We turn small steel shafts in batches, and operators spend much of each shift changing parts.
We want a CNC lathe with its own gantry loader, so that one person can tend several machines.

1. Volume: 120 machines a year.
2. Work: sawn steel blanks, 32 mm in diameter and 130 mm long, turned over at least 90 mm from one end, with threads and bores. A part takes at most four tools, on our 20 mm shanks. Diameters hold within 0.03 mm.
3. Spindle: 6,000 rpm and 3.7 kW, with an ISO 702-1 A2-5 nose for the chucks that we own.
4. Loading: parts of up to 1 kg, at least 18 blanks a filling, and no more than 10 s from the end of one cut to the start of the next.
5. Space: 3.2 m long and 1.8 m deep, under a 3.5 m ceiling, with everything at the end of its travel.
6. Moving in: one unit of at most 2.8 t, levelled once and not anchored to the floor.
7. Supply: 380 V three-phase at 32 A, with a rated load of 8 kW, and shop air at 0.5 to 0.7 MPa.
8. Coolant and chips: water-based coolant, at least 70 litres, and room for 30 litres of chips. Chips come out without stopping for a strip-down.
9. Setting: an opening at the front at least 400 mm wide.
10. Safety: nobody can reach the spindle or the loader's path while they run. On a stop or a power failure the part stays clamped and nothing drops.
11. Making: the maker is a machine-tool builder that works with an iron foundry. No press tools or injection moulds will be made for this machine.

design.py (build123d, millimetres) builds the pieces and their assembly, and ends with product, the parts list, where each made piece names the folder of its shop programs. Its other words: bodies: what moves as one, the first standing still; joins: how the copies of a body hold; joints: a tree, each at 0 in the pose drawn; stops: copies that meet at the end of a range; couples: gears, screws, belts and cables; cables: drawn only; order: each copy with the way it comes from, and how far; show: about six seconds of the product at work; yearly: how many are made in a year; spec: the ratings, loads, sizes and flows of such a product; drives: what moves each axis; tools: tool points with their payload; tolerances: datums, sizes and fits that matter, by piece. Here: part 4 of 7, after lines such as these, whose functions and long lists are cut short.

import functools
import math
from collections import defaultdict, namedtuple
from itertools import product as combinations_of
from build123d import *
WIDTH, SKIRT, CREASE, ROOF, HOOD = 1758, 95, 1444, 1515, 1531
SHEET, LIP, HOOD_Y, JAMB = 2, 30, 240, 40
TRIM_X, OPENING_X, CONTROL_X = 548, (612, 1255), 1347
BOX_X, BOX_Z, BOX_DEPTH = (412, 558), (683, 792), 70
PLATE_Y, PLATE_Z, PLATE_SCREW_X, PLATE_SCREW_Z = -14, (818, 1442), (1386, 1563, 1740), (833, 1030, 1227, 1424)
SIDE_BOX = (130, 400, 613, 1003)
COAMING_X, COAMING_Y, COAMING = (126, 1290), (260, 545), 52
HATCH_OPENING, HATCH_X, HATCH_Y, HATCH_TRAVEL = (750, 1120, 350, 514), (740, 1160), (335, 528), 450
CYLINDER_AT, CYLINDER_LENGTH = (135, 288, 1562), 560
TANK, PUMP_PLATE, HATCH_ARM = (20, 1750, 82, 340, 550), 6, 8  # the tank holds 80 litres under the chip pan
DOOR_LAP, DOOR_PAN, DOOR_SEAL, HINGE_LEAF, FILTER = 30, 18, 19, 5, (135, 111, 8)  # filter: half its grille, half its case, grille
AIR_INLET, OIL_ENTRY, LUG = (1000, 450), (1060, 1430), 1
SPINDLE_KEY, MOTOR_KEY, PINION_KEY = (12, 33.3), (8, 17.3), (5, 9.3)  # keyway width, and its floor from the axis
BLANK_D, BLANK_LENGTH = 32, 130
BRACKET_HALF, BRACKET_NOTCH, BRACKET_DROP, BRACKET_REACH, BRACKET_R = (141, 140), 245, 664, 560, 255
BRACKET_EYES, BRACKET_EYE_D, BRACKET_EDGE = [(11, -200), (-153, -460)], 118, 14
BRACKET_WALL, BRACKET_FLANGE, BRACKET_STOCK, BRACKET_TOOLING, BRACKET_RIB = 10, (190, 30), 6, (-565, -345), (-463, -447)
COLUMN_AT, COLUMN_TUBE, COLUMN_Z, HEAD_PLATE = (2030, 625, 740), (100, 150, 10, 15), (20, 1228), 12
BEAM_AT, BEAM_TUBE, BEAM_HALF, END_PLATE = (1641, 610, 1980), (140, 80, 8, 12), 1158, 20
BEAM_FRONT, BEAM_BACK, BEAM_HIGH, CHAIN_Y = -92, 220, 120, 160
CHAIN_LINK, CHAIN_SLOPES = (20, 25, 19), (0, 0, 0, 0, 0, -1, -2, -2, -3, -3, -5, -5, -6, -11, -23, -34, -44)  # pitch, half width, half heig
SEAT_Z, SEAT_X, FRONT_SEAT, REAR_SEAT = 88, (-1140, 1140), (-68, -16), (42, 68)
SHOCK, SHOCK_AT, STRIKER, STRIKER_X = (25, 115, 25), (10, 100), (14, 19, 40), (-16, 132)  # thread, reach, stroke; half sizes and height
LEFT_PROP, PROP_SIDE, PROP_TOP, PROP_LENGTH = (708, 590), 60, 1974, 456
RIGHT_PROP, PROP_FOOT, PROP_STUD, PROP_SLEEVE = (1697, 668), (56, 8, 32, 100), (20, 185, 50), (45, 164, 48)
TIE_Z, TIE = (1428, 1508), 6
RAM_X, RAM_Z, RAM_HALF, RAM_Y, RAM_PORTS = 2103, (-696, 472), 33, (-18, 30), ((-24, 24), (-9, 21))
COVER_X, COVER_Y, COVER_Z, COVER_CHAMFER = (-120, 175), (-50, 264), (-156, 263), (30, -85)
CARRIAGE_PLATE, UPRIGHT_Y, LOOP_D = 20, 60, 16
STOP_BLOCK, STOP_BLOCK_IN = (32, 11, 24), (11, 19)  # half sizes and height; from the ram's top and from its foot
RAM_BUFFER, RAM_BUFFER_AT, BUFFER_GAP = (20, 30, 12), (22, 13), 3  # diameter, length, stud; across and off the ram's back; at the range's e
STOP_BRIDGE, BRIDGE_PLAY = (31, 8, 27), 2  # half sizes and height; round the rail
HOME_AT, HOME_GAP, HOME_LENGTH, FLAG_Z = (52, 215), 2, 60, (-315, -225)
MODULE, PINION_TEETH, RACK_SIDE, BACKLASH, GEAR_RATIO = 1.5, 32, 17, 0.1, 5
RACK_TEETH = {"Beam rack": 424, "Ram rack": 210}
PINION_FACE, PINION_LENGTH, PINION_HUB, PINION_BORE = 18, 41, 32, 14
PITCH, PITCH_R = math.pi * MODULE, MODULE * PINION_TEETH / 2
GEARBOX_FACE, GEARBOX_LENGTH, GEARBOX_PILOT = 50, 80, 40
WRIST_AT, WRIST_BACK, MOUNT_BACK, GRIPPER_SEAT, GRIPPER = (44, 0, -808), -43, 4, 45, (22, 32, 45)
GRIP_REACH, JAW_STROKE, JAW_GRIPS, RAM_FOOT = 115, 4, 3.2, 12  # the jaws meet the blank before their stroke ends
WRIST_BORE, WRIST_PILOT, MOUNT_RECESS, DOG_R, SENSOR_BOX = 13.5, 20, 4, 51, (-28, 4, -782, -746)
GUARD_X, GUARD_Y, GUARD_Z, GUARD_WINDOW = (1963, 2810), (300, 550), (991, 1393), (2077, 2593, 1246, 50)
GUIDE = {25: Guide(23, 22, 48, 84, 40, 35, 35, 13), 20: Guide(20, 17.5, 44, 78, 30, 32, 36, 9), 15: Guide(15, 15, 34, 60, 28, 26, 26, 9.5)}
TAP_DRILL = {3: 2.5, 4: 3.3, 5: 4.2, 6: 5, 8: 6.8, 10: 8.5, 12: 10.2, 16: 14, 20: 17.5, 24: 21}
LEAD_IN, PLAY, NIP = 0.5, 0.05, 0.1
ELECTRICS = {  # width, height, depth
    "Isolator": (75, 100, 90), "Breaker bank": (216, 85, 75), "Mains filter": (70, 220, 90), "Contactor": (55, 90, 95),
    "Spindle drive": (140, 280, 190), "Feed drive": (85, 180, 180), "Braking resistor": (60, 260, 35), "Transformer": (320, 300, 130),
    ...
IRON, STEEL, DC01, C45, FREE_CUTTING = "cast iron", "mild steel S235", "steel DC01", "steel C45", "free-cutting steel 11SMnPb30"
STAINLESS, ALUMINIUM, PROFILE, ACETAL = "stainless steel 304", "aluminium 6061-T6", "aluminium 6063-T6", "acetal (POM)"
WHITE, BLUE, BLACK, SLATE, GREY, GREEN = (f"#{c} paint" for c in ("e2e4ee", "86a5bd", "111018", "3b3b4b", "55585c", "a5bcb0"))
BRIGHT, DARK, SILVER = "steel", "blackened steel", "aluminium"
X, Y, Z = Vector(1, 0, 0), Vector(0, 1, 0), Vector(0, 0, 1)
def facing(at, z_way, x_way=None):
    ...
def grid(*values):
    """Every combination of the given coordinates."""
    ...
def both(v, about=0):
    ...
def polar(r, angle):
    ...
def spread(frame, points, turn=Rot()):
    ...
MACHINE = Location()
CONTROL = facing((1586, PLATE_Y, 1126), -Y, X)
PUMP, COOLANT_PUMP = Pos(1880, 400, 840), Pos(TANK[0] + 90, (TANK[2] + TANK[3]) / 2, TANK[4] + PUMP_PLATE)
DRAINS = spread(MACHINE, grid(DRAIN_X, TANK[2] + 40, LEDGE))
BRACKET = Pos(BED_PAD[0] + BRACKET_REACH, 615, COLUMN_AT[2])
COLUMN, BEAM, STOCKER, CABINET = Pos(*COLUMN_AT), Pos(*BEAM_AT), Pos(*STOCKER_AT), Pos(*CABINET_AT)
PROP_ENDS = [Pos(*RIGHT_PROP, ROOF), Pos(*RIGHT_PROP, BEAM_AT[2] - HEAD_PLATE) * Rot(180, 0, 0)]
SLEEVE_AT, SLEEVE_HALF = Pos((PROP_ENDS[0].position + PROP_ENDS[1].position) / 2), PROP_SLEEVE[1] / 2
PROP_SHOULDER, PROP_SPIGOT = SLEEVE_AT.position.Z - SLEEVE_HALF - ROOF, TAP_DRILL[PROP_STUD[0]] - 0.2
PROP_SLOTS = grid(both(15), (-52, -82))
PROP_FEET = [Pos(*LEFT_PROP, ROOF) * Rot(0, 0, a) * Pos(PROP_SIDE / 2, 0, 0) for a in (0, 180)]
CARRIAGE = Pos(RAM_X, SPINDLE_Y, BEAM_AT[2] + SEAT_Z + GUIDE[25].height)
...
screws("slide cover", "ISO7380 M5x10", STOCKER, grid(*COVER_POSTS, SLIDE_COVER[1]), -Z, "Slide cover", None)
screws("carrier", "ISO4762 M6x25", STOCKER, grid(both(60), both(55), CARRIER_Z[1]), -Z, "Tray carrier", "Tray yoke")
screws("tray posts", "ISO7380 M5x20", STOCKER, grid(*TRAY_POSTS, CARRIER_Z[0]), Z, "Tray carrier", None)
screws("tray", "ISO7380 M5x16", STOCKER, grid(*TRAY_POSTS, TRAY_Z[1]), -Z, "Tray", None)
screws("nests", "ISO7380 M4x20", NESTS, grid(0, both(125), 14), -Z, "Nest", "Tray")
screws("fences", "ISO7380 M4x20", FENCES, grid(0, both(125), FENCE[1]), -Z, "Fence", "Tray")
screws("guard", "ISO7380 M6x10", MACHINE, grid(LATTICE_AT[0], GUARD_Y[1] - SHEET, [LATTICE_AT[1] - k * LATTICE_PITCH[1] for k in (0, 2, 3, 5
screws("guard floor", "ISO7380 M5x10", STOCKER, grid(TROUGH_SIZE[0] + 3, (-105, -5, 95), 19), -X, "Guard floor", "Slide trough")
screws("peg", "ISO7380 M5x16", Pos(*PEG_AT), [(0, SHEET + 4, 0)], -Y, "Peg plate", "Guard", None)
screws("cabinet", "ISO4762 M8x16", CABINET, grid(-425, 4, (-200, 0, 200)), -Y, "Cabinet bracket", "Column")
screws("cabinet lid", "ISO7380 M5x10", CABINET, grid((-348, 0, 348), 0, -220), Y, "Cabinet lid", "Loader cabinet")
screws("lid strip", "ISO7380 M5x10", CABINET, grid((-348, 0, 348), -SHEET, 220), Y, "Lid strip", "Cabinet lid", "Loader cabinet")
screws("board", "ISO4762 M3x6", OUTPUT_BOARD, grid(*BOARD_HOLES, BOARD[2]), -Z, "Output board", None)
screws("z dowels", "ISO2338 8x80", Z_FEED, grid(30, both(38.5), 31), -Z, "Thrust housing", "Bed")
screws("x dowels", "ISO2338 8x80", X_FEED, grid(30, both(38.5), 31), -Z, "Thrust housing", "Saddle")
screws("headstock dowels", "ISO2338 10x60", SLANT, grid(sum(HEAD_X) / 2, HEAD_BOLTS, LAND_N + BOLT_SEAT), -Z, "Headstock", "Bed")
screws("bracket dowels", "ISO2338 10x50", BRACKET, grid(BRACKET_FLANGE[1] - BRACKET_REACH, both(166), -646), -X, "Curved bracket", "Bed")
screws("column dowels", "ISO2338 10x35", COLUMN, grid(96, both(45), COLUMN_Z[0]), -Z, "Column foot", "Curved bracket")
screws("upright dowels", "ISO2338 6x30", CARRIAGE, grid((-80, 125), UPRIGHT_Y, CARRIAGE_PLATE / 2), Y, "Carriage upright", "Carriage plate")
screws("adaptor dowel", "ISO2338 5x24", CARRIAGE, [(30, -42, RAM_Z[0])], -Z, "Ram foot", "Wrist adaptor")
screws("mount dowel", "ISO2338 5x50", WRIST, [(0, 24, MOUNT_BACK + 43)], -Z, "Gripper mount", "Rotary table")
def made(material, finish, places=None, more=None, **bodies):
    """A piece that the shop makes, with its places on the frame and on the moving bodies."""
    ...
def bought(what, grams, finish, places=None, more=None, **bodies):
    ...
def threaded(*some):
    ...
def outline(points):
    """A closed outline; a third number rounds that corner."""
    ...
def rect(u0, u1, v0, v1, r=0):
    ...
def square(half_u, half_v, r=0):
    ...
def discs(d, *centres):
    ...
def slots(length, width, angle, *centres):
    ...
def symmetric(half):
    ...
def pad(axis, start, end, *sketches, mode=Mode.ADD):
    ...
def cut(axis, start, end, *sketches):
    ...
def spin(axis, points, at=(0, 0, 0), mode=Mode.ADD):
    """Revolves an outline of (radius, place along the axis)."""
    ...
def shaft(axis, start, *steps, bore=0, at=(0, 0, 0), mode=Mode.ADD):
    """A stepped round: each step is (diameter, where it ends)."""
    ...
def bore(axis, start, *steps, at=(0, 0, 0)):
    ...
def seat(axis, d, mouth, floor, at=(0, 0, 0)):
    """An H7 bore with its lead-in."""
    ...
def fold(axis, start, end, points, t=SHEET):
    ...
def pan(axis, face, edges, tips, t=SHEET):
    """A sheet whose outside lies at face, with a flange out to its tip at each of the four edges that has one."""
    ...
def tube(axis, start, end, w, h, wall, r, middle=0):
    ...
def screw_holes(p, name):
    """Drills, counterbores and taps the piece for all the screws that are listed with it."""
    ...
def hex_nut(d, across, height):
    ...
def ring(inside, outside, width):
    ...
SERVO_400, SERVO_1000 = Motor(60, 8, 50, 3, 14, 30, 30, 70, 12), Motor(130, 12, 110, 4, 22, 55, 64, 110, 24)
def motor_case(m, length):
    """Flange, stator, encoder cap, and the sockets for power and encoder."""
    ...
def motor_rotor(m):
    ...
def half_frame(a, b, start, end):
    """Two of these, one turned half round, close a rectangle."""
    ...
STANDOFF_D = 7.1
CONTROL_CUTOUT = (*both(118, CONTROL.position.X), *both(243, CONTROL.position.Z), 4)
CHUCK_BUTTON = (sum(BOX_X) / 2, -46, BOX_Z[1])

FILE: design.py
@made(DC01, WHITE, MACHINE)
def make_switch_box_lid():
    with BuildPart() as p:
        pan("y", -BOX_DEPTH, (*BOX_X, *BOX_Z), (-1, -1, None, -1))
        cut("z", BOX_Z[1] - SHEET, BOX_Z[1], discs(16, CHUCK_BUTTON[:2]))
        screw_holes(p, "Switch box lid")
    return p.part


@bought("flat push button 16, 24 V", 20, "black plastic", Pos(*CHUCK_BUTTON), threaded((True, 16, 1, (0, 0, 0), (0, 0, -14))))
def make_chuck_button():
    with BuildPart() as p:
        shaft("z", -30, (14, -14), (16, 0), (24, 3), (17, 6))
    return p.part


@bought("panel nut M16 x 1", 4, BRIGHT, [Pos(*CHUCK_BUTTON) * Pos(0, 0, -SHEET - 4), facing((SHEET, *AIR_INLET), X), *[at * Pos(0, 0, 3) for at in DRAINS]],
        threaded((False, 16, 1, (0, 0, 0), (0, 0, 4))), **{body: at * Pos(0, 0, DOOR_PAN - SHEET - 4) for body, at in LATCHES.items()})
def make_panel_nut():
    return hex_nut(16, 20, 4)


@bought("STANDOFF M5x14", 0, BRIGHT, [facing((x, SHEET, z), -Y) for x, z in PLATE_SCREWS])
def make_plate_standoff():
    return ring(5, STANDOFF_D, 14)

@made(DC01, BLACK, MACHINE)
def make_control_plate():
    with BuildPart() as p:
        fold("z", *PLATE_Z, [(CONTROL_X + 2, -SHEET), (CONTROL_X + 26, PLATE_Y), (WIDTH - 3, PLATE_Y), (WIDTH - 3, -0.5)])
        cut("y", PLATE_Y, PLATE_Y + SHEET, rect(*CONTROL_CUTOUT))
        screw_holes(p, "Control plate")
    return p.part


CNC = "two-axis lathe CNC 24 V with 8 inch screen, keys, handwheel, set-up key and emergency stop"
KEY_PITCH, KEY_FIELDS = (20, 18.5), (74, -36)


@bought(CNC, 5200, "#3c3c40 plastic", CONTROL)
def make_control_unit():
    with BuildPart() as p:
        pad("z", 0, 8, square(133, 259, 5))
        pad("z", -90, 0, square(116, 241, 4))
        pad("z", 8, 11, rect(-95, 109, 112, 238, 5))
        cut("z", 7, 11, rect(-82, 96, 124, 226))
        cut("z", 6, 8, rect(-116, 116, -14, 90, 4), rect(-116, 116, -108, -22, 4))
        cut("z", 7, 8, *[rect(-120, 120, z, z + 2) for z in (-122, -208)])
        cut("z", -20, 8, discs(22, *[at for some in BUTTONS.values() for at in some]))
        screw_holes(p, "Control unit")
    return p.part


@bought(CNC, 200, "#0f62c4 plastic", CONTROL)
def make_screen():
    with BuildPart() as p:
        pad("z", 7, 9, rect(-82, 96, 124, 226))
    return p.part


def key_row(count):
    with BuildPart() as p:
        pad("z", 6, 6.5, square((count - 1) * KEY_PITCH[0] / 2, 0.5))
        with BuildSketch(Plane.XY.offset(6)):
            with GridLocations(KEY_PITCH[0], 0, count, 1):
                RectangleRounded(13, 12, 2)
        extrude(amount=4)
    return p.part


@bought(CNC, 10, "#d5d8dc plastic", spread(CONTROL, grid(0, [top - k * KEY_PITCH[1] for top in KEY_FIELDS for k in range(4)], 0)))
def make_key_row():
    return key_row(10)


@bought(CNC, 6, "#d5d8dc plastic", CONTROL * Pos(0, KEY_FIELDS[0] - 4 * KEY_PITCH[1], 0))
def make_short_key_row():
    return key_row(6)


def on_control(name):
    return spread(CONTROL, [(*at, 8) for at in BUTTONS[name]])


@bought(CNC, 150, SILVER, on_control("Handwheel"))
def make_handwheel():
    with BuildPart() as p:
        spin("z", [(0, -28), (11, -28), (11, 0), (37, 0), (37, 4), (30, 10), (22, 10), (20, 26, 3), (0, 26)])
        pad("z", 24, 40, discs(9, (9, -9)))
        cut("z", 3, 10, *[slots(7, 0.8, a, polar(35, a)) for a in range(9, 360, 18)])
    return p.part


@bought(CNC, 25, "#8a8c90 plastic", on_control("Selector"))
def make_selector():
    with BuildPart() as p:
        shaft("z", -28, (22, 0), (27, 4), (19, 9))
        pad("z", 9, 19, slots(18, 5, 60, (0, 0)))
    return p.part


@bought(CNC, 25, "#b8282a plastic", on_control("Red button"))
def make_red_button():
    with BuildPart() as p:
        shaft("z", -28, (22, 0), (26, 5), (20, 10))
    return p.part


@bought(CNC, 40, "#e83c3c plastic", on_control("Stop button"))
def make_stop_button():
    with BuildPart() as p:
        spin("z", [(0, -28), (11, -28), (11, 0), (14, 0), (14, 14), (18, 14), (18, 28, 7), (0, 28)])
    return p.part


# ======== Hydraulic pump on the right wall
@made(DC01, WHITE, MACHINE)
def make_side_box():
    with BuildPart() as p:
        pan("x", WIDTH + 44, SIDE_BOX, [WIDTH] * 4)
    return p.part


@made(STEEL, BLACK, PUMP)
def make_pump_bracket():
    wall = WIDTH - PUMP.position.X
    with BuildPart() as p:
        fold("y", 5, 85, [(wall, -84), (wall, -48), (-76, -48), (-76, 48), (wall, 48), (wall, 84)], 4)
        screw_holes(p, "Pump bracket")
    return p.part


@bought("pressure-compensated variable vane pump with motor 380 V 550 W, 25 bar", 9000, "#1f6672 paint", PUMP)
def make_hydraulic_pump():
    with BuildPart() as p:
        spin("y", [(0, -50), (63, -50, 12), (63, 105, 8), (0, 105)])
        pad("y", -72, -50, outline([(-72, -62, 36), (42, -62, 36), (42, 0, 60), (-15, 62, 18), (-56, 10, 60)][::-1]))
        pad("y", -78, -72, discs(30, (-4, -22)), discs(9, (-16, 38), (-40, -46), (20, -46)))
        pad("x", -72, -45, rect(10, 80, -38, 38))
        screw_holes(p, "Hydraulic pump")
    return p.part


# ======== Roof hatch
COAMING_MIDDLE = Pos(sum(COAMING_X) / 2, sum(COAMING_Y) / 2, ROOF)


@made(DC01, WHITE, [COAMING_MIDDLE, COAMING_MIDDLE * Rot(0, 0, 180)])
def make_coaming():
    with BuildPart() as p:
        half_frame((COAMING_X[1] - COAMING_X[0]) / 2, (COAMING_Y[1] - COAMING_Y[0]) / 2, 0, COAMING)
    return p.part


HATCH_GUIDE, HATCH_GUIDE_HALF = [(-13, 0), (7, 0), (7, 3), (-0.3, 3), (-0.3, 5.5), (7, 5.5), (7, 10), (-13, 10)], 445


@made(ACETAL, "white plastic", HATCH_GUIDES)
def make_hatch_guide():
    with BuildPart() as p:
        pad("x", *both(HATCH_GUIDE_HALF), outline(HATCH_GUIDE))
        screw_holes(p, "Hatch guide")
    return p.part


@made(STAINLESS, "stainless steel", hatch=Pos(0, 0, ROOF + 3))
def make_hatch():
    with BuildPart() as p:
        pad("z", 0, SHEET, rect(*HATCH_X, *HATCH_Y, 4))
    return p.part


@made(STAINLESS, "stainless steel", hatch=Pos(HATCH_X[1], 0, ROOF + 3))
def make_hatch_arm():
    (y0, y1), (y, z) = HATCH_Y, (CYLINDER_AT[1], CYLINDER_AT[2] - ROOF - 3)
    with BuildPart() as p:
        pad("x", -HATCH_ARM, 0, outline([(y - 14, 16, 6), (y0 + 10, 16, 4), (y0 + 10, SHEET), (y1 - 10, SHEET), (y1 - 10, 22, 4), (y + 14, z + 14), (y - 14, z + 14, 6)]))
        cut("x", -HATCH_ARM, 0, discs(11, (y, z)))
    return p.part


AIR_CYLINDER = "air cylinder 25 x 450, cushioned, with feet, speed valves and two reed switches"
ROD_END = HATCH_X[1] - CYLINDER_AT[0] + 8


@bought(AIR_CYLINDER, 750, SILVER, Pos(*CYLINDER_AT))
def make_hatch_cylinder():
    end, drop = CYLINDER_LENGTH, ROOF - CYLINDER_AT[2]
    with BuildPart() as p:
        shaft("x", 0, (34, 28), (27, end - 28), (34, end))
        for leg, toe in ((0, 50), (end, end - 50)):
            pad("x", leg, toe, rect(-25, 25, drop, drop + 4))
            pad("x", leg, leg + math.copysign(4, toe - leg), rect(-15, 15, drop, 0))
        for x in (14, end - 14):
            shaft("z", 12, (11, 24), (16, 40), (6, 54), at=(x, 0, 0))
        bore("x", 60, (25 + 2 * PLAY, 80 + HATCH_TRAVEL), (10 + 2 * PLAY, end))
        screw_holes(p, "Hatch cylinder")
    return p.part


@bought(AIR_CYLINDER, 350, "chrome", more=threaded((True, 10, 1.25, (ROD_END, 0, 0), (ROD_END - 22, 0, 0))), hatch=Pos(*CYLINDER_AT))  # ISO 6432
def make_piston_rod():
    with BuildPart() as p:
        shaft("x", 60 + HATCH_TRAVEL, (25, 80 + HATCH_TRAVEL), (10, ROD_END))
    return p.part


@bought("ISO4035 M10x1.25", 0, BRIGHT, hatch=[facing((HATCH_X[1] - HATCH_ARM, *CYLINDER_AT[1:]), -X), facing((HATCH_X[1], *CYLINDER_AT[1:]), X)])
def make_rod_nut():
    return hex_nut(10, 16, 5)


@bought("cable tie 3.6 x 140", 1, "white plastic", [Pos(x, *CYLINDER_AT[1:]) for x in (260, 336, 417, 612)], {"material": "nylon", "flexible": True})
def make_cable_tie():
    with BuildPart() as p:  # round the cylinder and the tube that lies on it
        pad("x", -1.8, 1.8, slots(39, 29, 90, (0, 5)))
        cut("x", -1.8, 1.8, slots(37, 27, 90, (0, 5)))
    return p.part


# ======== Electrics and fluid units
def mounted_unit(name, fins=0, ways=0):
    """A case on a back plate with two lugs, with cooling fins, or with ways side by side."""
    w, h, d = ELECTRICS[name]
    with BuildPart() as p:
        pad("z", 0, 3, square(w / 2, h / 2 + 18, 3))
        pad("z", 3, d, square(w / 2, h / 2, 2))
        cut("x", *both(w / 2), rect(h / 2 - 14, h / 2, 0.75 * d, d), rect(-h / 2, 14 - h / 2, 0.75 * d, d))  # terminal ledges
        if fins:
            cut("y", *both(h / 2), *[rect(*both(w / fins / 4, w * ((k + 0.5) / fins - 0.5)), 6, 0.3 * d) for k in range(fins)])
        if ways:
            cut("y", *both(h / 2), *[rect(*both(0.5, w * (k / ways - 0.5)), d - 8, d) for k in range(1, ways)])
        screw_holes(p, name)
    return p.part


@bought("main isolator 400 V 32 A, three poles, with lockable knob", 400, "#c8a21e plastic", MOUNTED["Isolator"])
def make_isolator():
    with BuildPart() as p:
        add(mounted_unit("Isolator", ways=3))
        pad("z", -14, 0, discs(40))
        pad("z", -34, -14, slots(38, 10, 90, (0, 0)))
    return p.part


@bought("direct starter 400 V 0.75 kW, with its own breaker and overload trip, coil 24 V", 650, "grey plastic", MOUNTED["Pump starter"])
def make_pump_starter():
    return mounted_unit("Pump starter", ways=3)


@bought("earth bar, 14 terminals", 250, "brass", MOUNTED["Earth bar"])
def make_earth_bar():
    w, h, d = ELECTRICS["Earth bar"]
    with BuildPart() as p:
        pad("z", 0, 3, square(12, h / 2 + 18, 3))
        pad("z", 3, d, square(w / 2, h / 2))
        screw_holes(p, "Earth bar")
    return p.part


@bought("circuit breakers 400 V: 32 A type D three poles, 4 A, 4 A, with neutral terminals", 1400, "white plastic", MOUNTED["Breaker bank"])
def make_breaker_bank():
    return mounted_unit("Breaker bank", ways=12)


@bought("three-phase mains filter 400 V 36 A", 1800, "aluminium", MOUNTED["Mains filter"])
def make_mains_filter():
    return mounted_unit("Mains filter")


@bought("safety contactor 400 V 32 A, coil 24 V", 550, "grey plastic", MOUNTED["Contactor"])
def make_contactor():
    return mounted_unit("Contactor", ways=3)


@bought("three-phase transformer 380 V to 220 V, 8 kVA, with 16 A input and 25 A output breakers, type D", 58000, "#55585c paint", MOUNTED["Transformer"])
def make_transformer():
    w, h, d = ELECTRICS["Transformer"]
    with BuildPart() as p:  # bolted through the cabinet's floor to the bed
        pad("z", 30, d - 30, square(w / 2 - 10, h / 2))
        pad("y", *both(h / 2 - 55), *[rect(*both(w / 6 - 3, x), 0, d, 25) for x in (-w / 3, 0, w / 3)])
        pad("y", -h / 2 - 4, -h / 2, rect(*both(w / 2 - 10), -28, d + 28, 4))
        screw_holes(p, "Transformer")
    return p.part


@bought("two-channel safety relay 24 V with delayed contacts", 200, "yellow plastic", MOUNTED["Safety relay"])
def make_safety_relay():
    return mounted_unit("Safety relay")


@bought("safety controller 24 V with standstill and speed monitor, guard-lock and safe-torque-off outputs", 450, "yellow plastic", MOUNTED["Safety controller"])
def make_safety_controller():
    return mounted_unit("Safety controller", ways=4)


@bought("force-guided relay, coil 24 V, two 6 A contacts in series and a monitor contact", 120, "yellow plastic", MOUNTED["Brake relay"])
def make_brake_relay():
    return mounted_unit("Brake relay")


@bought("spindle servo drive 380 V 3.7 kW, 9 A, 18 A peak, with safe torque off", 5000, "dark grey plastic", MOUNTED["Spindle drive"])
def make_spindle_drive():
    return mounted_unit("Spindle drive", fins=10)


@bought("braking resistor 75 ohm 500 W", 900, "aluminium", MOUNTED["Braking resistor"])
def make_braking_resistor():
    return mounted_unit("Braking resistor", ways=6)


@bought("servo drive 220 V 1 kW, 6 A, 18 A peak, with safe torque off", 1900, "dark grey plastic", MOUNTED["Feed drive"])
def make_feed_drive():
    return mounted_unit("Feed drive", fins=6)


@bought("power supply 220 V to 24 V 10 A", 900, "aluminium", MOUNTED["Power supply"])
def make_power_supply():
    return mounted_unit("Power supply", fins=5)


@bought("terminal blocks 500 V 32 A with earth terminals", 400, "grey plastic", MOUNTED["Terminal row"])
def make_terminal_row():
    return mounted_unit("Terminal row", ways=18)


@bought("servo drive 220 V 400 W, 2.8 A, 8.5 A peak, with safe torque off and a built-in braking resistor, 100 ohm 40 W", 900, "dark grey plastic", MOUNTED["Loader drive"])
def make_loader_drive():
    return mounted_unit("Loader drive", fins=4)


@bought("three-axis motion controller 24 V, 24 inputs, 16 outputs", 600, "black plastic", MOUNTED["Motion controller"])
def make_motion_controller():
    return mounted_unit("Motion controller", ways=3)


@bought("valve manifold 24 V, three 5/2 valves with check valves", 450, "aluminium", carriage=MOUNTED["Valve manifold"])
def make_valve_manifold():
    return mounted_unit("Valve manifold", ways=3)


@bought("air filter regulator G1/4 with pressure switch, 24 V dump valve and 24 V hatch valve", 900, "aluminium", MOUNTED["Air unit"])
def make_air_unit():
    return mounted_unit("Air unit", ways=2)


@bought("hydraulic tank 12 litres with 24 V fan cooler, relief valve, 24 V chuck valve, check valve, gauge and pressure switch", 20000, GREY, MOUNTED["Oil tank"])
def make_oil_tank():
    w, h, d = ELECTRICS["Oil tank"]
    with BuildPart() as p:  # gauge and sight glass face the side door, the filler is on top
        add(mounted_unit("Oil tank", ways=12))
        pad("x", w / 2, w / 2 + 12, discs(50, (70, 150)), slots(90, 20, 0, (-40, 150)))
        pad("y", h / 2, h / 2 + 25, discs(44, (80, 135)))
    return p.part


@bought("way lubricator 2 litres, 220 V, with level switch", 2800, "grey plastic", MOUNTED["Lubricator"])
def make_lubricator():
    return mounted_unit("Lubricator")


@bought("guard lock 24 V, 1300 N, for a 4 mm tongue, spring locked, released by a solenoid, with two bolt contacts", 420, "#b8282a plastic", MOUNTED["Panel lock"])
def make_panel_lock():
    with BuildPart() as p:  # its bolt, which enters the service panel's tongue, is not drawn; it must not shut without the tongue, as no other switch senses the panel
        add(mounted_unit("Panel lock"))
        cut("y", -12, 12, rect(-18, 8, 65.5, 72.5))
    return p.part


# ======== Curved bracket, column and props
def bracket_outline(inset, root, top):
    half = BRACKET_HALF[0] - inset
    return outline([(root, inset - BRACKET_DROP), (half, inset - BRACKET_DROP, BRACKET_R - inset), (half, top, 20), (-half, top, 20),
                    (-half, -BRACKET_NOTCH - inset, 20 + inset), (root, -BRACKET_NOTCH - inset)])


@functools.cache
def bracket_body():
    """The bracket's outside as cast, drafted both ways from its middle, with stock on top."""
    half, root, r = BRACKET_HALF[1], -BRACKET_REACH - 60, BRACKET_EYE_D / 2
    with BuildPart() as p:
        with BuildSketch(Plane.XZ):
            add(bracket_outline(0, root, BRACKET_STOCK))
        extrude(amount=half, taper=1.1)
        fillet([e for e in p.faces().sort_by(Axis.Y)[0].edges() if e.center().X > root + 10], BRACKET_EDGE)
        mirror(about=Plane.XZ)
        for x, z in BRACKET_EYES:
            spin("y", [(0, -half), (r + 8, -half), (r + 3, 5 - half), (r, 0), (r + 3, half - 5), (r + 8, half), (0, half)], (x, 0, z), Mode.SUBTRACT)
        cut("x", root - 1, 10 - BRACKET_REACH, square(400, 800))
    return p.part


def bracket_casting(stock):
    ear, thick = BRACKET_FLANGE
    inside = BRACKET_HALF[1] - BRACKET_WALL
    with BuildPart() as room:
        pad("y", *both(inside), bracket_outline(BRACKET_WALL + 1, -BRACKET_REACH - 30, -24))
        cut("y", *both(inside), discs(BRACKET_EYE_D + 2 * BRACKET_WALL + 4, *BRACKET_EYES))
        fillet([e for f in room.faces().filter_by(Axis.Y) for e in f.edges()], 6)
        pad("z", -40, 20, rect(-60, 40, -60, 60, 20))
        cut("y", *both(inside), *[rect(-BRACKET_REACH - 40, thick - BRACKET_REACH, *both(thick, z), 6) for z in (-BRACKET_DROP, -BRACKET_NOTCH)])  # the flange is a full ring
    with BuildPart() as p:
        add(bracket_body())
        pad("x", -BRACKET_REACH - stock, thick - BRACKET_REACH, rect(-ear, ear, -BRACKET_DROP - 4, 4 - BRACKET_NOTCH, 12))
        cut("x", -BRACKET_REACH - stock, 8 - BRACKET_REACH, slots(60, 26, 0, *grid(both(ear - 8), BRACKET_TOOLING)))
        pad("z", *BRACKET_RIB, outline([(thick - BRACKET_REACH + x, y) for y, x in symmetric([(ear, 0), (ear, 35), (inside, 130)])]))
        add(room.part, mode=Mode.SUBTRACT)
    return p.part


@made(IRON, BLACK, BRACKET)
def make_curved_bracket():
    with BuildPart() as p:
        add(bracket_casting(0))
        cut("z", 0, 20, square(200, 200))
        screw_holes(p, "Curved bracket")
    return p.part

@bought("eye bolt DIN 580 M6", 30, BRIGHT, Pos(SCREWS["eye"].places[0].position), threaded((True, 6, 1, (0, 0, 0), (0, 0, -12))))
def make_eye_bolt():
    with BuildPart() as p:
        shaft("z", -12, (6, 0), (17, 6))
        spin("y", [(8, -3, 2), (14, -3, 2), (14, 3, 2), (8, 3, 2)], (0, 0, 17))
    return p.part


@made(STEEL, BLACK, COLUMN)
def make_column_foot():
    with BuildPart() as p:
        pad("z", 0, COLUMN_Z[0], rect(-115, 115, -110, 112, 8))
        cut("z", 0, COLUMN_Z[0], discs(60))
        screw_holes(p, "Column foot")
    return p.part


CHARCOAL = "#22212b paint"


@made(STEEL, CHARCOAL, COLUMN)
def make_column():
    with BuildPart() as p:
        tube("z", *COLUMN_Z, *COLUMN_TUBE)
        screw_holes(p, "Column")
    return p.part


@made(STEEL, BLACK, [COLUMN * Rot(0, 0, a) * Pos(side / 2, 0, COLUMN_Z[0]) for a, side in ((180, COLUMN_TUBE[0]), (-90, COLUMN_TUBE[1]), (90, COLUMN_TUBE[1]))])
def make_column_rib():
    with BuildPart() as p:
        pad("y", -5, 5, outline([(8, 0), (34, 0), (34, 90), (10, 190), (0, 190), (0, 8)]))
    return p.part


@made(STEEL, CHARCOAL, COLUMN)
def make_column_head():
    with BuildPart() as p:
        pad("z", COLUMN_Z[1], COLUMN_Z[1] + HEAD_PLATE, rect(-720, 435, -84, 80, 6))
        screw_holes(p, "Column head")
    return p.part


GUSSET_Y, GUSSET = -25, 10


@made(STEEL, CHARCOAL, COLUMN * Pos(-COLUMN_TUBE[0] / 2, GUSSET_Y, COLUMN_Z[1]))
def make_left_gusset():
    with BuildPart() as p:
        pad("y", 0, GUSSET, outline([(0, 0), (-665, 0), (-660, -84, 60), (-30, -187, 100), (0, -187)]))
        cut("y", 0, GUSSET, slots(76, 32, 120, (-558, -57), (-490, -61), (-422, -65)), discs(56, (-342, -72)),
            outline([(-281, -40, 20), (-281, -110, 20), (-42, -152, 20), (-42, -40, 20)]))
    return p.part


@made(STEEL, CHARCOAL, COLUMN * Pos(COLUMN_TUBE[0] / 2, GUSSET_Y, COLUMN_Z[1]))
def make_right_gusset():
    with BuildPart() as p:
        pad("y", 0, GUSSET, outline([(0, 0), (0, -198), (366, -64, 30), (382, 0)]))
        cut("y", 0, GUSSET, discs(52, (294, -46)), discs(62, (206, -60)), outline([(42, -30, 15), (42, -150, 15), (160, -108, 15), (160, -30, 15)]))
    return p.part


@made(STEEL, BLACK, MACHINE)
def make_tie():
    face = GUARD_Y[1]
    with BuildPart() as p:
        fold("z", *TIE_Z, [(WIDTH, face - 88), (WIDTH, face, 8), (COLUMN_AT[0] + 22, face)], TIE)
        cut("y", face - TIE, face, slots(28, 14, 0, (1885, TIE_Z[0] + 19)), discs(14, (1941, TIE_Z[0] + 19)))
        screw_holes(p, "Tie")
    return p.part


@made(STEEL, BLACK, [Pos(0, GUARD_Y[1] - TIE, z) for z in (1476, 1496)])
def make_tie_rib():
    with BuildPart() as p:
        pad("z", 0, TIE, rect(WIDTH + 40, 1969, -12, 0))
    return p.part


def prop_end(name, *tip):
    (foot, foot_h, neck, neck_h), (d, length, _) = PROP_FOOT, PROP_STUD
    with BuildPart() as p:
        spin("z", [(0, 0), (foot / 2, 0), (foot / 2, foot_h), (neck / 2, foot_h), (neck / 2, neck_h), (d / 2, neck_h + 12), *tip, (0, length)])
        screw_holes(p, name)
    return p.part


@made(FREE_CUTTING, "zinc steel", PROP_ENDS[0], threaded((True, PROP_STUD[0], 2.5, (0, 0, PROP_STUD[1]), (0, 0, PROP_STUD[1] - PROP_STUD[2]))))
def make_prop_stud():
    d, length, _ = PROP_STUD
    return prop_end("Prop stud", (d / 2, length - 2), (d / 2 - 2, length))


@made(FREE_CUTTING, "zinc steel", PROP_ENDS[1])
def make_prop_pin():
    (d, length, _), r = PROP_STUD, PROP_SPIGOT / 2
    return prop_end("Prop pin", (d / 2, PROP_SHOULDER), (r, PROP_SHOULDER), (r, length - 2), (r - 2, length))


@made(FREE_CUTTING, "zinc steel", SLEEVE_AT, threaded((False, PROP_STUD[0], 2.5, (0, 0, -SLEEVE_HALF), (0, 0, PROP_SLEEVE[2] - SLEEVE_HALF))))
def make_prop_sleeve():
    d = PROP_STUD[0]
    with BuildPart() as p:  # a jack: turned on the stud with a tommy bar, it lifts the pin's shoulder, and a set screw locks it
        pad("z", *both(SLEEVE_HALF), discs(PROP_SLEEVE[0]))
        chamfer(p.edges().filter_by(GeomType.CIRCLE), 3)
        bore("z", -SLEEVE_HALF, (d, PROP_SLEEVE[2] - SLEEVE_HALF), (TAP_DRILL[d], SLEEVE_HALF))
        screw_holes(p, "Prop sleeve")
    return p.part


PROP_SECTION = [tuple(Vector(u, v).rotate(Axis.Z, a))[:2] for a in range(0, 360, 90)
                for u, v in ((30, -28), (30, -19), (24, -19), (24, -11), (30, -11), (30, 11), (24, 11), (24, 19), (30, 19), (30, 28))]
PROP_VOID = [tuple(Vector(u, v).rotate(Axis.Z, a))[:2] for a in range(0, 360, 90) for u, v in ((11, -11), (11, -6), (25, -6), (25, 6), (11, 6))]


@made(PROFILE, SILVER, Pos(*LEFT_PROP, ROOF))
def make_left_prop():
    with BuildPart() as p:
        pad("z", 0, PROP_LENGTH, outline(PROP_SECTION))
        cut("z", 0, PROP_LENGTH, outline(PROP_VOID))
        screw_holes(p, "Left prop")
    return p.part


@made(STEEL, WHITE, PROP_FEET)
def make_prop_angle():
    with BuildPart() as p:
        fold("y", *both(PROP_SIDE / 2), [(42, 0), (0, 0), (0, 90)], 4)
        screw_holes(p, "Prop angle")
    return p.part


@made(STEEL, BLACK, Pos(*LEFT_PROP, PROP_TOP))
def make_prop_bracket():
    front = -PROP_SIDE / 2 - 6
    with BuildPart() as p:
        fold("x", -71, 71, [(front, -116), (front, 6, 8), (52, 6)], 6)
        cut("x", -32, 32, rect(front, -14, -16, 6))  # clears the prop's corner
        cut("y", front, front + 6, slots(13, 7, 90, *PROP_SLOTS))  # to set the beam level
        screw_holes(p, "Prop bracket")
    return p.part


# ======== Beam
@made(STEEL, SLATE, BEAM)
def make_beam():
    with BuildPart() as p:
        tube("x", *both(BEAM_HALF), *BEAM_TUBE, BEAM_TUBE[1] / 2)
        screw_holes(p, "Beam")
    return p.part


def seat_strip(name, across):
    with BuildPart() as p:
        pad("x", *SEAT_X, rect(*across, BEAM_TUBE[1], SEAT_Z))
        screw_holes(p, name)
    return p.part


@made(STEEL, BRIGHT, BEAM)
def make_front_seat():
    return seat_strip("Front seat", FRONT_SEAT)


@made(STEEL, BRIGHT, BEAM)
def make_rear_seat():
    return seat_strip("Rear seat", REAR_SEAT)


@made(STEEL, SLATE, BEAM_ENDS)
def make_beam_end():
    front = -BEAM_TUBE[0] / 2
    with BuildPart() as p:
        pad("x", *both(END_PLATE / 2), outline([(front, 0), (BEAM_BACK, 0), (BEAM_BACK, 55, 6), (-front + 10, BEAM_HIGH, 6), (front, BEAM_HIGH)]))
        cut("x", *both(END_PLATE / 2), discs(SHOCK[0] + 0.5, SHOCK_AT))
        screw_holes(p, "Beam end")
    return p.part


@made(DC01, SLATE, BEAM)
def make_beam_cover():
    end = BEAM_HALF + END_PLATE + SHEET
    with BuildPart() as p:
        fold("z", 2, BEAM_HIGH, [(-end, -25), (-end, BEAM_FRONT, 18), (end, BEAM_FRONT, 18), (end, -25)])
        fold("x", *both(end - 26), [(BEAM_FRONT, 10), (BEAM_FRONT, -2), (-BEAM_TUBE[0] / 2 - 1, -2)])  # drip lip
        screw_holes(p, "Beam cover")
    return p.part


@made(DC01, SLATE, BEAM)
def make_chain_tray():
    with BuildPart() as p:
        fold("x", *both(BEAM_HALF), [(CHAIN_Y - 60, 50), (CHAIN_Y - 60, 0), (BEAM_BACK, 0), (BEAM_BACK, 50)], 3)
        cut("z", 0, 3, rect(-190, 40, *both(38, CHAIN_Y), 20))  # the conduits come up here
    return p.part


@bought("hydraulic shock absorber M25 x 1.5, stroke 25, 80 J", 300, DARK, SHOCKS, threaded((True, SHOCK[0], 1.5, (0, 0, -END_PLATE - 12), (0, 0, 80))))
def make_shock_absorber():
    d, reach, stroke = SHOCK
    with BuildPart() as p:  # takes the carriage's 47 J while its blocks and pinion are still engaged; drawn with its plunger out
        shaft("z", -END_PLATE - 12, (d, reach - stroke - 8), (8, reach - 8), (22, reach))
    return p.part


@bought("lock nut M25 x 1.5", 25, BRIGHT, [at * Pos(0, 0, z) for at in SHOCKS for z in (0, -END_PLATE - 8)], threaded((False, SHOCK[0], 1.5, (0, 0, 0), (0, 0, 8))))
def make_shock_nut():
    return hex_nut(SHOCK[0], 32, 8)


TOWER, LAMP_D, LAMP_BASE, LAMP_TIER = "signal tower 40, 24 V, red, amber and green", 40, 26, 57


@bought(TOWER, 80, "white plastic", LAMP, threaded((True, 8, 1.25, (0, 0, 0), (0, 0, -12))))
def make_lamp_base():
    with BuildPart() as p:
        shaft("z", -12, (8, 0), (LAMP_D, LAMP_BASE), (12, LAMP_BASE + 3 * LAMP_TIER), (LAMP_D, LAMP_BASE + 3 * LAMP_TIER + 6))
    return p.part


def lamp_lens():
    with BuildPart() as p:
        shaft("z", 0, *[step for k in (1, 2, 3) for step in ((LAMP_D, k * LAMP_TIER / 3 - 2), (LAMP_D - 2, k * LAMP_TIER / 3))], bore=12)
    return p.part


@bought(TOWER, 40, "#2f8a55 plastic", LAMP * Pos(0, 0, LAMP_BASE))
def make_green_lens():
    return lamp_lens()


@bought(TOWER, 40, "#f59a14 plastic", LAMP * Pos(0, 0, LAMP_BASE + LAMP_TIER))
def make_amber_lens():
    return lamp_lens()


@bought(TOWER, 40, "#ee3d1c plastic", LAMP * Pos(0, 0, LAMP_BASE + 2 * LAMP_TIER))
def make_red_lens():
    return lamp_lens()


# ======== Rack drives of the loader: both axes share their pieces
def gear_rack(name):
    count, flank, back = RACK_TEETH[name], math.tan(math.radians(20)), MODULE - RACK_SIDE
    root, tip = PITCH / 4 - 1.25 * MODULE * flank, PITCH / 4 + MODULE * flank
    teeth = [(k * PITCH + x, y * MODULE) for k in range(count) for x, y in ((root, -1.25), (tip, 1), (PITCH - tip, 1), (PITCH - root, -1.25))]
    with BuildPart() as p:
        pad("z", 0, RACK_SIDE, outline([(0, back), (0, -1.25 * MODULE), *teeth, (count * PITCH, -1.25 * MODULE), (count * PITCH, back)]))
        screw_holes(p, name)
    return p.part


@bought("gear rack module 1.5, 17 x 17 x 2000", 4000, BRIGHT, BEAM_RACK, {"material": C45})
def make_beam_rack():
    return gear_rack("Beam rack")


@bought("gear rack module 1.5, 17 x 17 x 990", 2000, BRIGHT, more={"material": C45}, ram=RAM_RACK)
def make_ram_rack():
    return gear_rack("Ram rack")


def tooth_half_angle(r):
    base = PITCH_R * math.cos(math.radians(20))
    at_pitch, at_r = (math.tan(a) - a for a in (math.radians(20), math.acos(min(base / r, 1))))
    return math.degrees((PITCH / 2 - BACKLASH) / (2 * PITCH_R) + at_pitch - at_r)


@made("alloy steel 42CrMo4", BRIGHT, x_pinion=X_MESH * Pos(0, 0, 1), z_pinion=Z_MESH * Pos(0, 0, 1))
def make_pinion():
    root, tip, step = PITCH_R - 1.25 * MODULE, PITCH_R + MODULE, 360 / PINION_TEETH
    radii = (PITCH_R - 0.9 * MODULE, PITCH_R, tip)
    with BuildPart() as p:
        with BuildSketch():
            with BuildLine():
                for k in range(PINION_TEETH):
                    rising, falling = ([polar(r, k * step + way * tooth_half_angle(r)) for r in radii] for way in (-1, 1))
                    ThreePointArc(*rising)
                    Line(rising[-1], falling[-1])
                    ThreePointArc(*falling)
                    Polyline(falling[0], polar(root, k * step + tooth_half_angle(root) + 0.4), polar(root, (k + 1) * step - tooth_half_angle(root) - 0.4),
                             polar(radii[0], (k + 1) * step - tooth_half_angle(radii[0])))
            make_face()
        extrude(amount=PINION_FACE)
        pad("z", PINION_FACE, PINION_LENGTH, discs(PINION_HUB))
        seat("z", PINION_BORE, PINION_LENGTH, 0)
        cut("z", 0, PINION_LENGTH, rect(0, PINION_KEY[1], *both(PINION_KEY[0] / 2)))  # DIN 6885
        screw_holes(p, "Pinion")
    return p.part


PLANETARY = "planetary gearbox 60, 5:1, with clamp hub"
LOADER_SERVO = "AC servo motor 60, 400 W, 220 V, 1.27 N m, absolute encoder"
BRAKED_LOADER_SERVO = LOADER_SERVO + ", 24 V brake"
TRAY_SERVO = "AC servo motor 60, 200 W, 220 V, 0.64 N m, absolute encoder"

@bought(PLANETARY, 650, SILVER, carriage=[X_MESH * GEARBOX, Z_MESH * GEARBOX])
def make_gearbox_case():
    with BuildPart() as p:
        shaft("z", -3, (GEARBOX_PILOT - 0.04, 0), (59, 55))
        pad("z", 55, GEARBOX_LENGTH, square(30, 30, 3))
        bore("z", -3, (17 + 2 * PLAY, 20 - PLAY), (44 + 2 * PLAY, 44 + PLAY), (20, 45 - PLAY), (30 + 2 * PLAY, 74 + PLAY), (20, 76), (SERVO_400.pilot, GEARBOX_LENGTH))
        screw_holes(p, "Gearbox case")
    return p.part


@bought(PLANETARY, 280, BRIGHT, x_pinion=X_MESH * GEARBOX, z_pinion=Z_MESH * GEARBOX)
def make_gearbox_output():
    with BuildPart() as p:
        shaft("z", -35, (PINION_BORE - 0.02, -8), (17, 20), (44, 44))
        bore("z", 31, (12 + 2 * PLAY, 44))
        pad("z", -33, -11, rect(4, 9, *both(PINION_KEY[0] / 2 - 0.02)))
    return p.part


@bought(PLANETARY, 90, BRIGHT, x_rotor=X_MESH * GEARBOX, z_rotor=Z_MESH * GEARBOX)
def make_gearbox_input():
    with BuildPart() as p:
        shaft("z", 32, (12, 45), (30, 74))  # the sun wheel, without its teeth
        bore("z", 49, (SERVO_400.shaft_d, 74))  # clamp hub
    return p.part


X_SERVO, Z_SERVO = X_MESH * SERVO * Rot(0, 0, -90), Z_MESH * SERVO * Rot(0, 0, 180)


@bought(LOADER_SERVO, 950, "black paint", carriage=X_SERVO)
def make_loader_servo():
    with BuildPart() as p:
        motor_case(SERVO_400, 118)
        screw_holes(p, "Loader servo")
    return p.part


@bought(BRAKED_LOADER_SERVO, 1400, "black paint", carriage=Z_SERVO)
def make_braked_loader_servo():
    with BuildPart() as p:
        motor_case(SERVO_400, 150)
        screw_holes(p, "Braked loader servo")
    return p.part


@bought(LOADER_SERVO, 350, BRIGHT, x_rotor=X_SERVO)
def make_loader_rotor():
    with BuildPart() as p:
        motor_rotor(SERVO_400)
    return p.part


@bought(BRAKED_LOADER_SERVO, 350, BRIGHT, z_rotor=Z_SERVO)
def make_braked_loader_rotor():
    return make_loader_rotor()


@bought(TRAY_SERVO, 700, "black paint", TRAY_MOTOR)
def make_tray_servo():
    with BuildPart() as p:  # same flange and shaft as the 400 W servo
        motor_case(SERVO_400, 100)
        screw_holes(p, "Tray servo")
    return p.part


@bought(TRAY_SERVO, 250, BRIGHT, tray_rotor=TRAY_MOTOR)
def make_tray_rotor():
    return make_loader_rotor()


# ======== Carriage
PLATE_X = (COVER_X[0] + SHEET, COVER_X[1] - SHEET)
COVER_LINE = [(COVER_Y[0], COVER_Z[0]), (COVER_Y[0], COVER_Z[1] - 38), (COVER_Y[0] + 11, COVER_Z[1]), (COVER_Y[1], COVER_Z[1]), (COVER_Y[1], 150)]


def chamfered_front(inset, bottom, top):
    (x0, x1), (step, knee) = PLATE_X, COVER_CHAMFER
    return outline([(x0, top), (x0, knee + inset), (x0 + step, bottom), (x1 - step, bottom), (x1, knee + inset), (x1, top)])


@made(ALUMINIUM, SILVER, carriage=CARRIAGE)
def make_carriage_plate():
    with BuildPart() as p:
        pad("z", 0, CARRIAGE_PLATE, rect(*PLATE_X, UPRIGHT_Y + CARRIAGE_PLATE, COVER_Y[1] - SHEET))
        cut("z", 10, CARRIAGE_PLATE, discs(62, X_PINION_AT))
        seat("z", GEARBOX_PILOT, 10, 0, (*X_PINION_AT, 0))
        screw_holes(p, "Carriage plate")
    return p.part


@made(ALUMINIUM, SILVER, carriage=CARRIAGE)
def make_carriage_upright():
    back = UPRIGHT_Y + CARRIAGE_PLATE
    with BuildPart() as p:
        pad("y", UPRIGHT_Y, back, chamfered_front(4, COVER_Z[0] + 8, 232))
        cut("y", UPRIGHT_Y + 10, back, discs(62, Z_PINION_AT))
        cut("y", UPRIGHT_Y, back, discs(30, (135, 210)))  # air tubes and switch leads
        seat("y", GEARBOX_PILOT, UPRIGHT_Y + 10, UPRIGHT_Y, (Z_PINION_AT[0], 0, Z_PINION_AT[1]))
        screw_holes(p, "Carriage upright")
    return p.part


@made(DC01, "#f2f2f4 paint", carriage=CARRIAGE)
def make_carriage_hood():
    top = COVER_Z[1]
    with BuildPart() as p:
        fold("x", *PLATE_X, COVER_LINE)
        pad("y", *COVER_Y, chamfered_front(1, COVER_Z[0] + 1, top), mode=Mode.INTERSECT)
        for x, way in zip(PLATE_X, (1, -1)):
            cut("z", top - SHEET, top, rect(x, x + 4 * way, 17, 221))
            fold("y", 20, 218, [(x + 10 * way, top), (x, top), (x, top - 26)])
        cut("z", top - SHEET, top, rect(-56, 68, -31.5, 56, 3))  # the ram passes here
        screw_holes(p, "Carriage hood")
    return p.part


def carriage_cheek(name, x, way):
    (step, knee), back = COVER_CHAMFER, UPRIGHT_Y + CARRIAGE_PLATE + 3
    with BuildPart() as p:
        pad("x", x, x + way * SHEET, outline([(COVER_Y[0], -4), *COVER_LINE[1:4], (COVER_Y[1], -4)]))
        fold("y", COVER_Y[0], back, [(x, 0), (x, knee), (x + way * step, COVER_Z[0])])
        cut("x", x, x + way * SHEET, discs(8, (177, 178)))
        screw_holes(p, name)
    return p.part


@made(DC01, "#f2f2f4 paint", carriage=CARRIAGE)
def make_left_cheek():
    return carriage_cheek("Left cheek", COVER_X[0], 1)


@made(DC01, "#f2f2f4 paint", carriage=CARRIAGE)
def make_right_cheek():
    return carriage_cheek("Right cheek", COVER_X[1], -1)


@made(DC01, BLACK, carriage=CARRIAGE)
def make_chain_arm():
    with BuildPart() as p:  # carries the beam chain's moving end
        fold("x", 112, 170, [(165, CARRIAGE_PLATE), (290, CARRIAGE_PLATE), (290, 75), (BEAM_Y + CHAIN_Y + 40, 75)], 3)
        screw_holes(p, "Chain arm")
    return p.part


@bought("energy chain 38 x 50 with end bracket", 300, "dark grey plastic", carriage=CHAIN_END)
def make_energy_chain():
    (pitch, a, b), at = CHAIN_LINK, Vector(0, 0, 0)
    with BuildPart() as p:  # only the links above the beam's cover are drawn, and as one piece
        for slope in CHAIN_SLOPES:
            run = X.rotate(Axis.Y, -slope) * pitch
            with Locations(Pos(at + run / 2) * Rot(0, -slope, 0)):
                with Locations(*grid(0, both(a - 2), 0)):
                    Box(pitch + 6, 2, 2 * b - 8)
                    Box(pitch - 6, 4, 2 * b)
                with Locations(*grid(0, 0, both(b - 0.75))):
                    Box(pitch - 6, 2 * a, 1.5)
            at += run
        pad("z", -b, 12 - b, *[rect(5, 35, *both(6, y)) for y in both(a + 4)])
        screw_holes(p, "Energy chain")
    return p.part


@bought("inductive proximity switch M12, 24 V, range 4 mm", 30, BRIGHT, more=threaded((True, 12, 1, (0, 0, 0), (0, 0, -HOME_LENGTH))), carriage=HOME_SWITCH)
def make_home_switch():
    with BuildPart() as p:
        shaft("z", -HOME_LENGTH, (12, 0))
    return p.part


@bought("ISO4035 M12x1", 0, BRIGHT, carriage=spread(HOME_SWITCH * Pos(0, 0, UPRIGHT_Y - HOME_TAIL), grid(0, 0, (CARRIAGE_PLATE, -6))))
def make_switch_nut():
    return hex_nut(12, 18, 6)


@made(DC01, BLACK, carriage=CARRIAGE * Pos(0, UPRIGHT_Y, Z_PINION_AT[1]))
def make_pinion_guard():
    with BuildPart() as p:
        fold("x", -114, -54, [(0, -57), (0, -32), (-45, -32), (-45, 32), (0, 32), (0, 57)])
        screw_holes(p, "Pinion guard")
    return p.part


# ======== Ram
RAM_SECTION = [(-RAM_HALF, RAM_Y[0]), (RAM_HALF, RAM_Y[0]), (RAM_HALF, RAM_Y[1]), (-RAM_HALF, RAM_Y[1]), (-RAM_HALF, 20), (-46, 20), (-46, 11), (-RAM_HALF, 11)]
RAM_VOID = symmetric([(18, -14), (18, -4), (28, -3), (28, 11), (18, 14), (18, 22)])


@made(PROFILE, SILVER, ram=CARRIAGE)
def make_ram():
    with BuildPart() as p:
        pad("z", *RAM_Z, outline(RAM_SECTION))
        cut("z", *RAM_Z, outline(RAM_VOID))
        screw_holes(p, "Ram")
    return p.part


@made("aluminium 5052-H32", CHARCOAL, ram=CARRIAGE)
def make_ram_cover():
    half = RAM_HALF + SHEET
    with BuildPart() as p:  # the air tubes run down behind it
        fold("z", *RAM_Z, [(-half, 7), (-half, -30), (half, -30), (half, 7)])
        cut("z", -95, -65, rect(half - 14, half, -30, -16))
        screw_holes(p, "Ram cover")
    return p.part


@made(ALUMINIUM, SILVER, ram=RAM_STOPS)
def make_stop_block():
    with BuildPart() as p:  # carries a buffer on each side of the rail
        pad("z", 0, STOP_BLOCK[2], square(*STOP_BLOCK[:2], 2))
        screw_holes(p, "Stop block")
    return p.part


@bought("polyurethane buffer 20 x 30, 90 Shore A, M6 stud", 18, "black rubber", ram=SCREWS["ram buffers"].places,
        more={"material": "rubber", **threaded((True, 6, 1, (0, 0, 0), (0, 0, -RAM_BUFFER[2])))})
def make_ram_buffer():
    with BuildPart() as p:  # just past each end of the ram's range, two of these meet a stop bridge
        shaft("z", -RAM_BUFFER[2], (6, 0), RAM_BUFFER[:2])
    return p.part


@made(ALUMINIUM, SILVER, carriage=STOP_BRIDGES)
def make_stop_bridge():
    guide, (half_w, half_t, high) = GUIDE[20], STOP_BRIDGE
    with BuildPart() as p:  # straddles the rail outside the guide blocks
        pad("y", -half_t, half_t, rect(-half_w, half_w, 0, high))
        cut("y", -half_t, half_t, rect(*both(guide.rail_w / 2 + BRIDGE_PLAY), guide.height - guide.rail_h - BRIDGE_PLAY, 2 * high, 3.5))
        screw_holes(p, "Stop bridge")
    return p.part


@made(C45, DARK, carriage=STRIKERS)
def make_striker():
    with BuildPart() as p:  # meets a shock absorber 5 past the end of the carriage's range
        pad("z", 0, STRIKER[2], square(*STRIKER[:2], 2))
        screw_holes(p, "Striker")
    return p.part


@bought("conduit clamp 16", 15, "black plastic", carriage=LOOP_CLAMPS[0], ram=LOOP_CLAMPS[1])
def make_conduit_clamp():
    with BuildPart() as p:
        pad("x", -14, 14, rect(-12, 22, 0, 22))
        cut("x", -14, 14, discs(LOOP_D, (0, 11)))
        screw_holes(p, "Conduit clamp")
    return p.part


@made(DC01, "zinc steel", ram=CARRIAGE)
def make_chain_anchor():
    with BuildPart() as p:  # its flag faces the home switch while the ram is raised
        pad("x", RAM_HALF, RAM_HALF + SHEET, rect(8, RAM_Y[1] - 4, FLAG_Z[0], -105))
        fold("z", *FLAG_Z, [(RAM_HALF, 12), (RAM_HALF, RAM_Y[1]), (62, RAM_Y[1])])
        screw_holes(p, "Chain anchor")
    return p.part


@made(ALUMINIUM, SILVER, ram=CARRIAGE)
def make_ram_foot():
    with BuildPart() as p:
        pad("z", RAM_Z[0] - RAM_FOOT, RAM_Z[0], square(44, 50, 5))
        cut("z", RAM_Z[0] - RAM_FOOT, RAM_Z[0], slots(34, 11, 0, (0, -23)))
        screw_holes(p, "Ram foot")
    return p.part


# ======== Wrist and grippers
ADAPTOR_FACE, ADAPTOR_BORE = Pos(*WRIST_AT) * Rot(0, 135, 0) * Pos(0, 0, WRIST_BACK), 16
ADAPTOR_SEAT = [tuple((ADAPTOR_FACE * Pos(x, 0, 0)).position)[::2] for x in both(33)]


@made(ALUMINIUM, DARK, ram=CARRIAGE)
def make_wrist_adaptor():
    top, (high, low) = RAM_Z[0] - RAM_FOOT, ADAPTOR_SEAT
    with BuildPart() as p:
        pad("y", -49, 49, outline([(-30, top), (high[0], top), high, low, (-30, low[1])]))
        cut("y", -49, 49, rect(-13, 13, top - 30, top + 20, 12))  # the rotary cylinder's tubes leave through this channel
        cut("z", top - 66, top - 20, discs(24))  # the grippers' tubes and leads go down here and out along the wrist's axis
        with Locations(ADAPTOR_FACE):
            Hole(WRIST_BORE / 2, ADAPTOR_BORE)
        screw_holes(p, "Wrist adaptor")
    return p.part


@bought("junction box for six reed switches, 24 V", 35, "black plastic", ram=CARRIAGE)
def make_sensor_box():
    with BuildPart() as p:
        pad("y", 49, 69, rect(*SENSOR_BOX, 3))
        screw_holes(p, "Sensor box")
    return p.part

ROTARY = "rotary air cylinder with hollow table, size 20, 180 degrees, 1.8 N m, with reed switches and two outside shock absorbers for 1 J"
AIR_GRIPPER = "parallel gripper air cylinder 64, 4 a jaw, 130 N, jaws coupled by rack and pinion, with reed switches"


@bought(ROTARY, 800, SILVER, ram=WRIST)
def make_rotary_cylinder():
    with BuildPart() as p:
        pad("y", -58, 58, rect(-32, 32, WRIST_BACK, -6, 3))
        cut("y", -58, 58, *[rect(*both(2, x), *both(2, z)) for x, z in grid(both(31), (-32, -18))])  # switch grooves
        pad("y", -61, 61, discs(24, *grid(both(15), -25)))
        pad("y", -71, -61, discs(10, *grid(both(15), -25)))  # elbow fittings
        for y in both(DOG_R):  # the table's dog lands on these shock absorbers with 0.36 J at most
            pad("x", 14, 30, rect(*both(6, y), -6, MOUNT_BACK - 0.5))
            pad("x", 4 + PLAY, 48, discs(8, (y, -1.5)))
        bore("z", WRIST_BACK, (WRIST_BORE, -30 - PLAY), (40 + 2 * PLAY, -14 + PLAY), (30 + 2 * PLAY, -6))
        screw_holes(p, "Rotary cylinder")
    return p.part


@bought(ROTARY, 190, BRIGHT, wrist=WRIST)
def make_rotary_table():
    with BuildPart() as p:
        shaft("z", -30, (40, -14), (30, -5.5), (60, MOUNT_BACK), (WRIST_PILOT - 0.03, MOUNT_BACK + MOUNT_RECESS - 1), bore=WRIST_BORE)
        pad("z", -5.5, MOUNT_BACK - 1, rect(-4, 4, 28, DOG_R + 5))
        screw_holes(p, "Rotary table")
    return p.part


MOUNT_SEAT = [tuple(Vector(GRIPPER_SEAT, side).rotate(Axis.Z, 45))[:2] for side in both(GRIPPER[0])]


@made(ALUMINIUM, SILVER, wrist=WRIST)
def make_gripper_mount():
    with BuildPart() as p:
        pad("y", *both(GRIPPER[1]), outline(symmetric([(MOUNT_SEAT[0][0], MOUNT_BACK), *MOUNT_SEAT])))
        seat("z", WRIST_PILOT, MOUNT_BACK, MOUNT_BACK + MOUNT_RECESS)
        screw_holes(p, "Gripper mount")
    return p.part


def jaw_section(play, top):
    face = GRIPPER[2]
    return outline(symmetric([(10.5 + play, face - 12 - play), (10.5 + play, face - 6 + play), (8 + play, face - 6 + play), (8 + play, top)]))


@bought(AIR_GRIPPER, 280, SILVER, wrist=GRIPPERS)
def make_gripper():
    a, b, face = GRIPPER
    with BuildPart() as p:
        pad("z", 0, face, square(a, b, 3))
        cut("y", -b, b, jaw_section(PLAY, face))
        cut("z", 0, face - 14, *[rect(*both(1.5, x), *both(2, y)) for x, y in grid(both(a - 1), both(12))])  # switch grooves
        screw_holes(p, "Gripper")
    return p.part


@bought(AIR_GRIPPER, 35, DARK, **JAWS)
def make_gripper_jaw():
    face = GRIPPER[2]
    with BuildPart() as p:
        pad("y", 12, 32, jaw_section(0, face + 4))
        pad("y", -3, 12, rect(PLAY, 7, face - 12, face - 4))
        screw_holes(p, "Gripper jaw")
    return p.part


VEE_Z, VEE_DEPTH, VEE_ANGLE = GRIP_REACH - GRIPPER_SEAT, 2.6, 140
VEE_ROOT = BLANK_D / 2 / math.sin(math.radians(VEE_ANGLE / 2)) + JAW_GRIPS
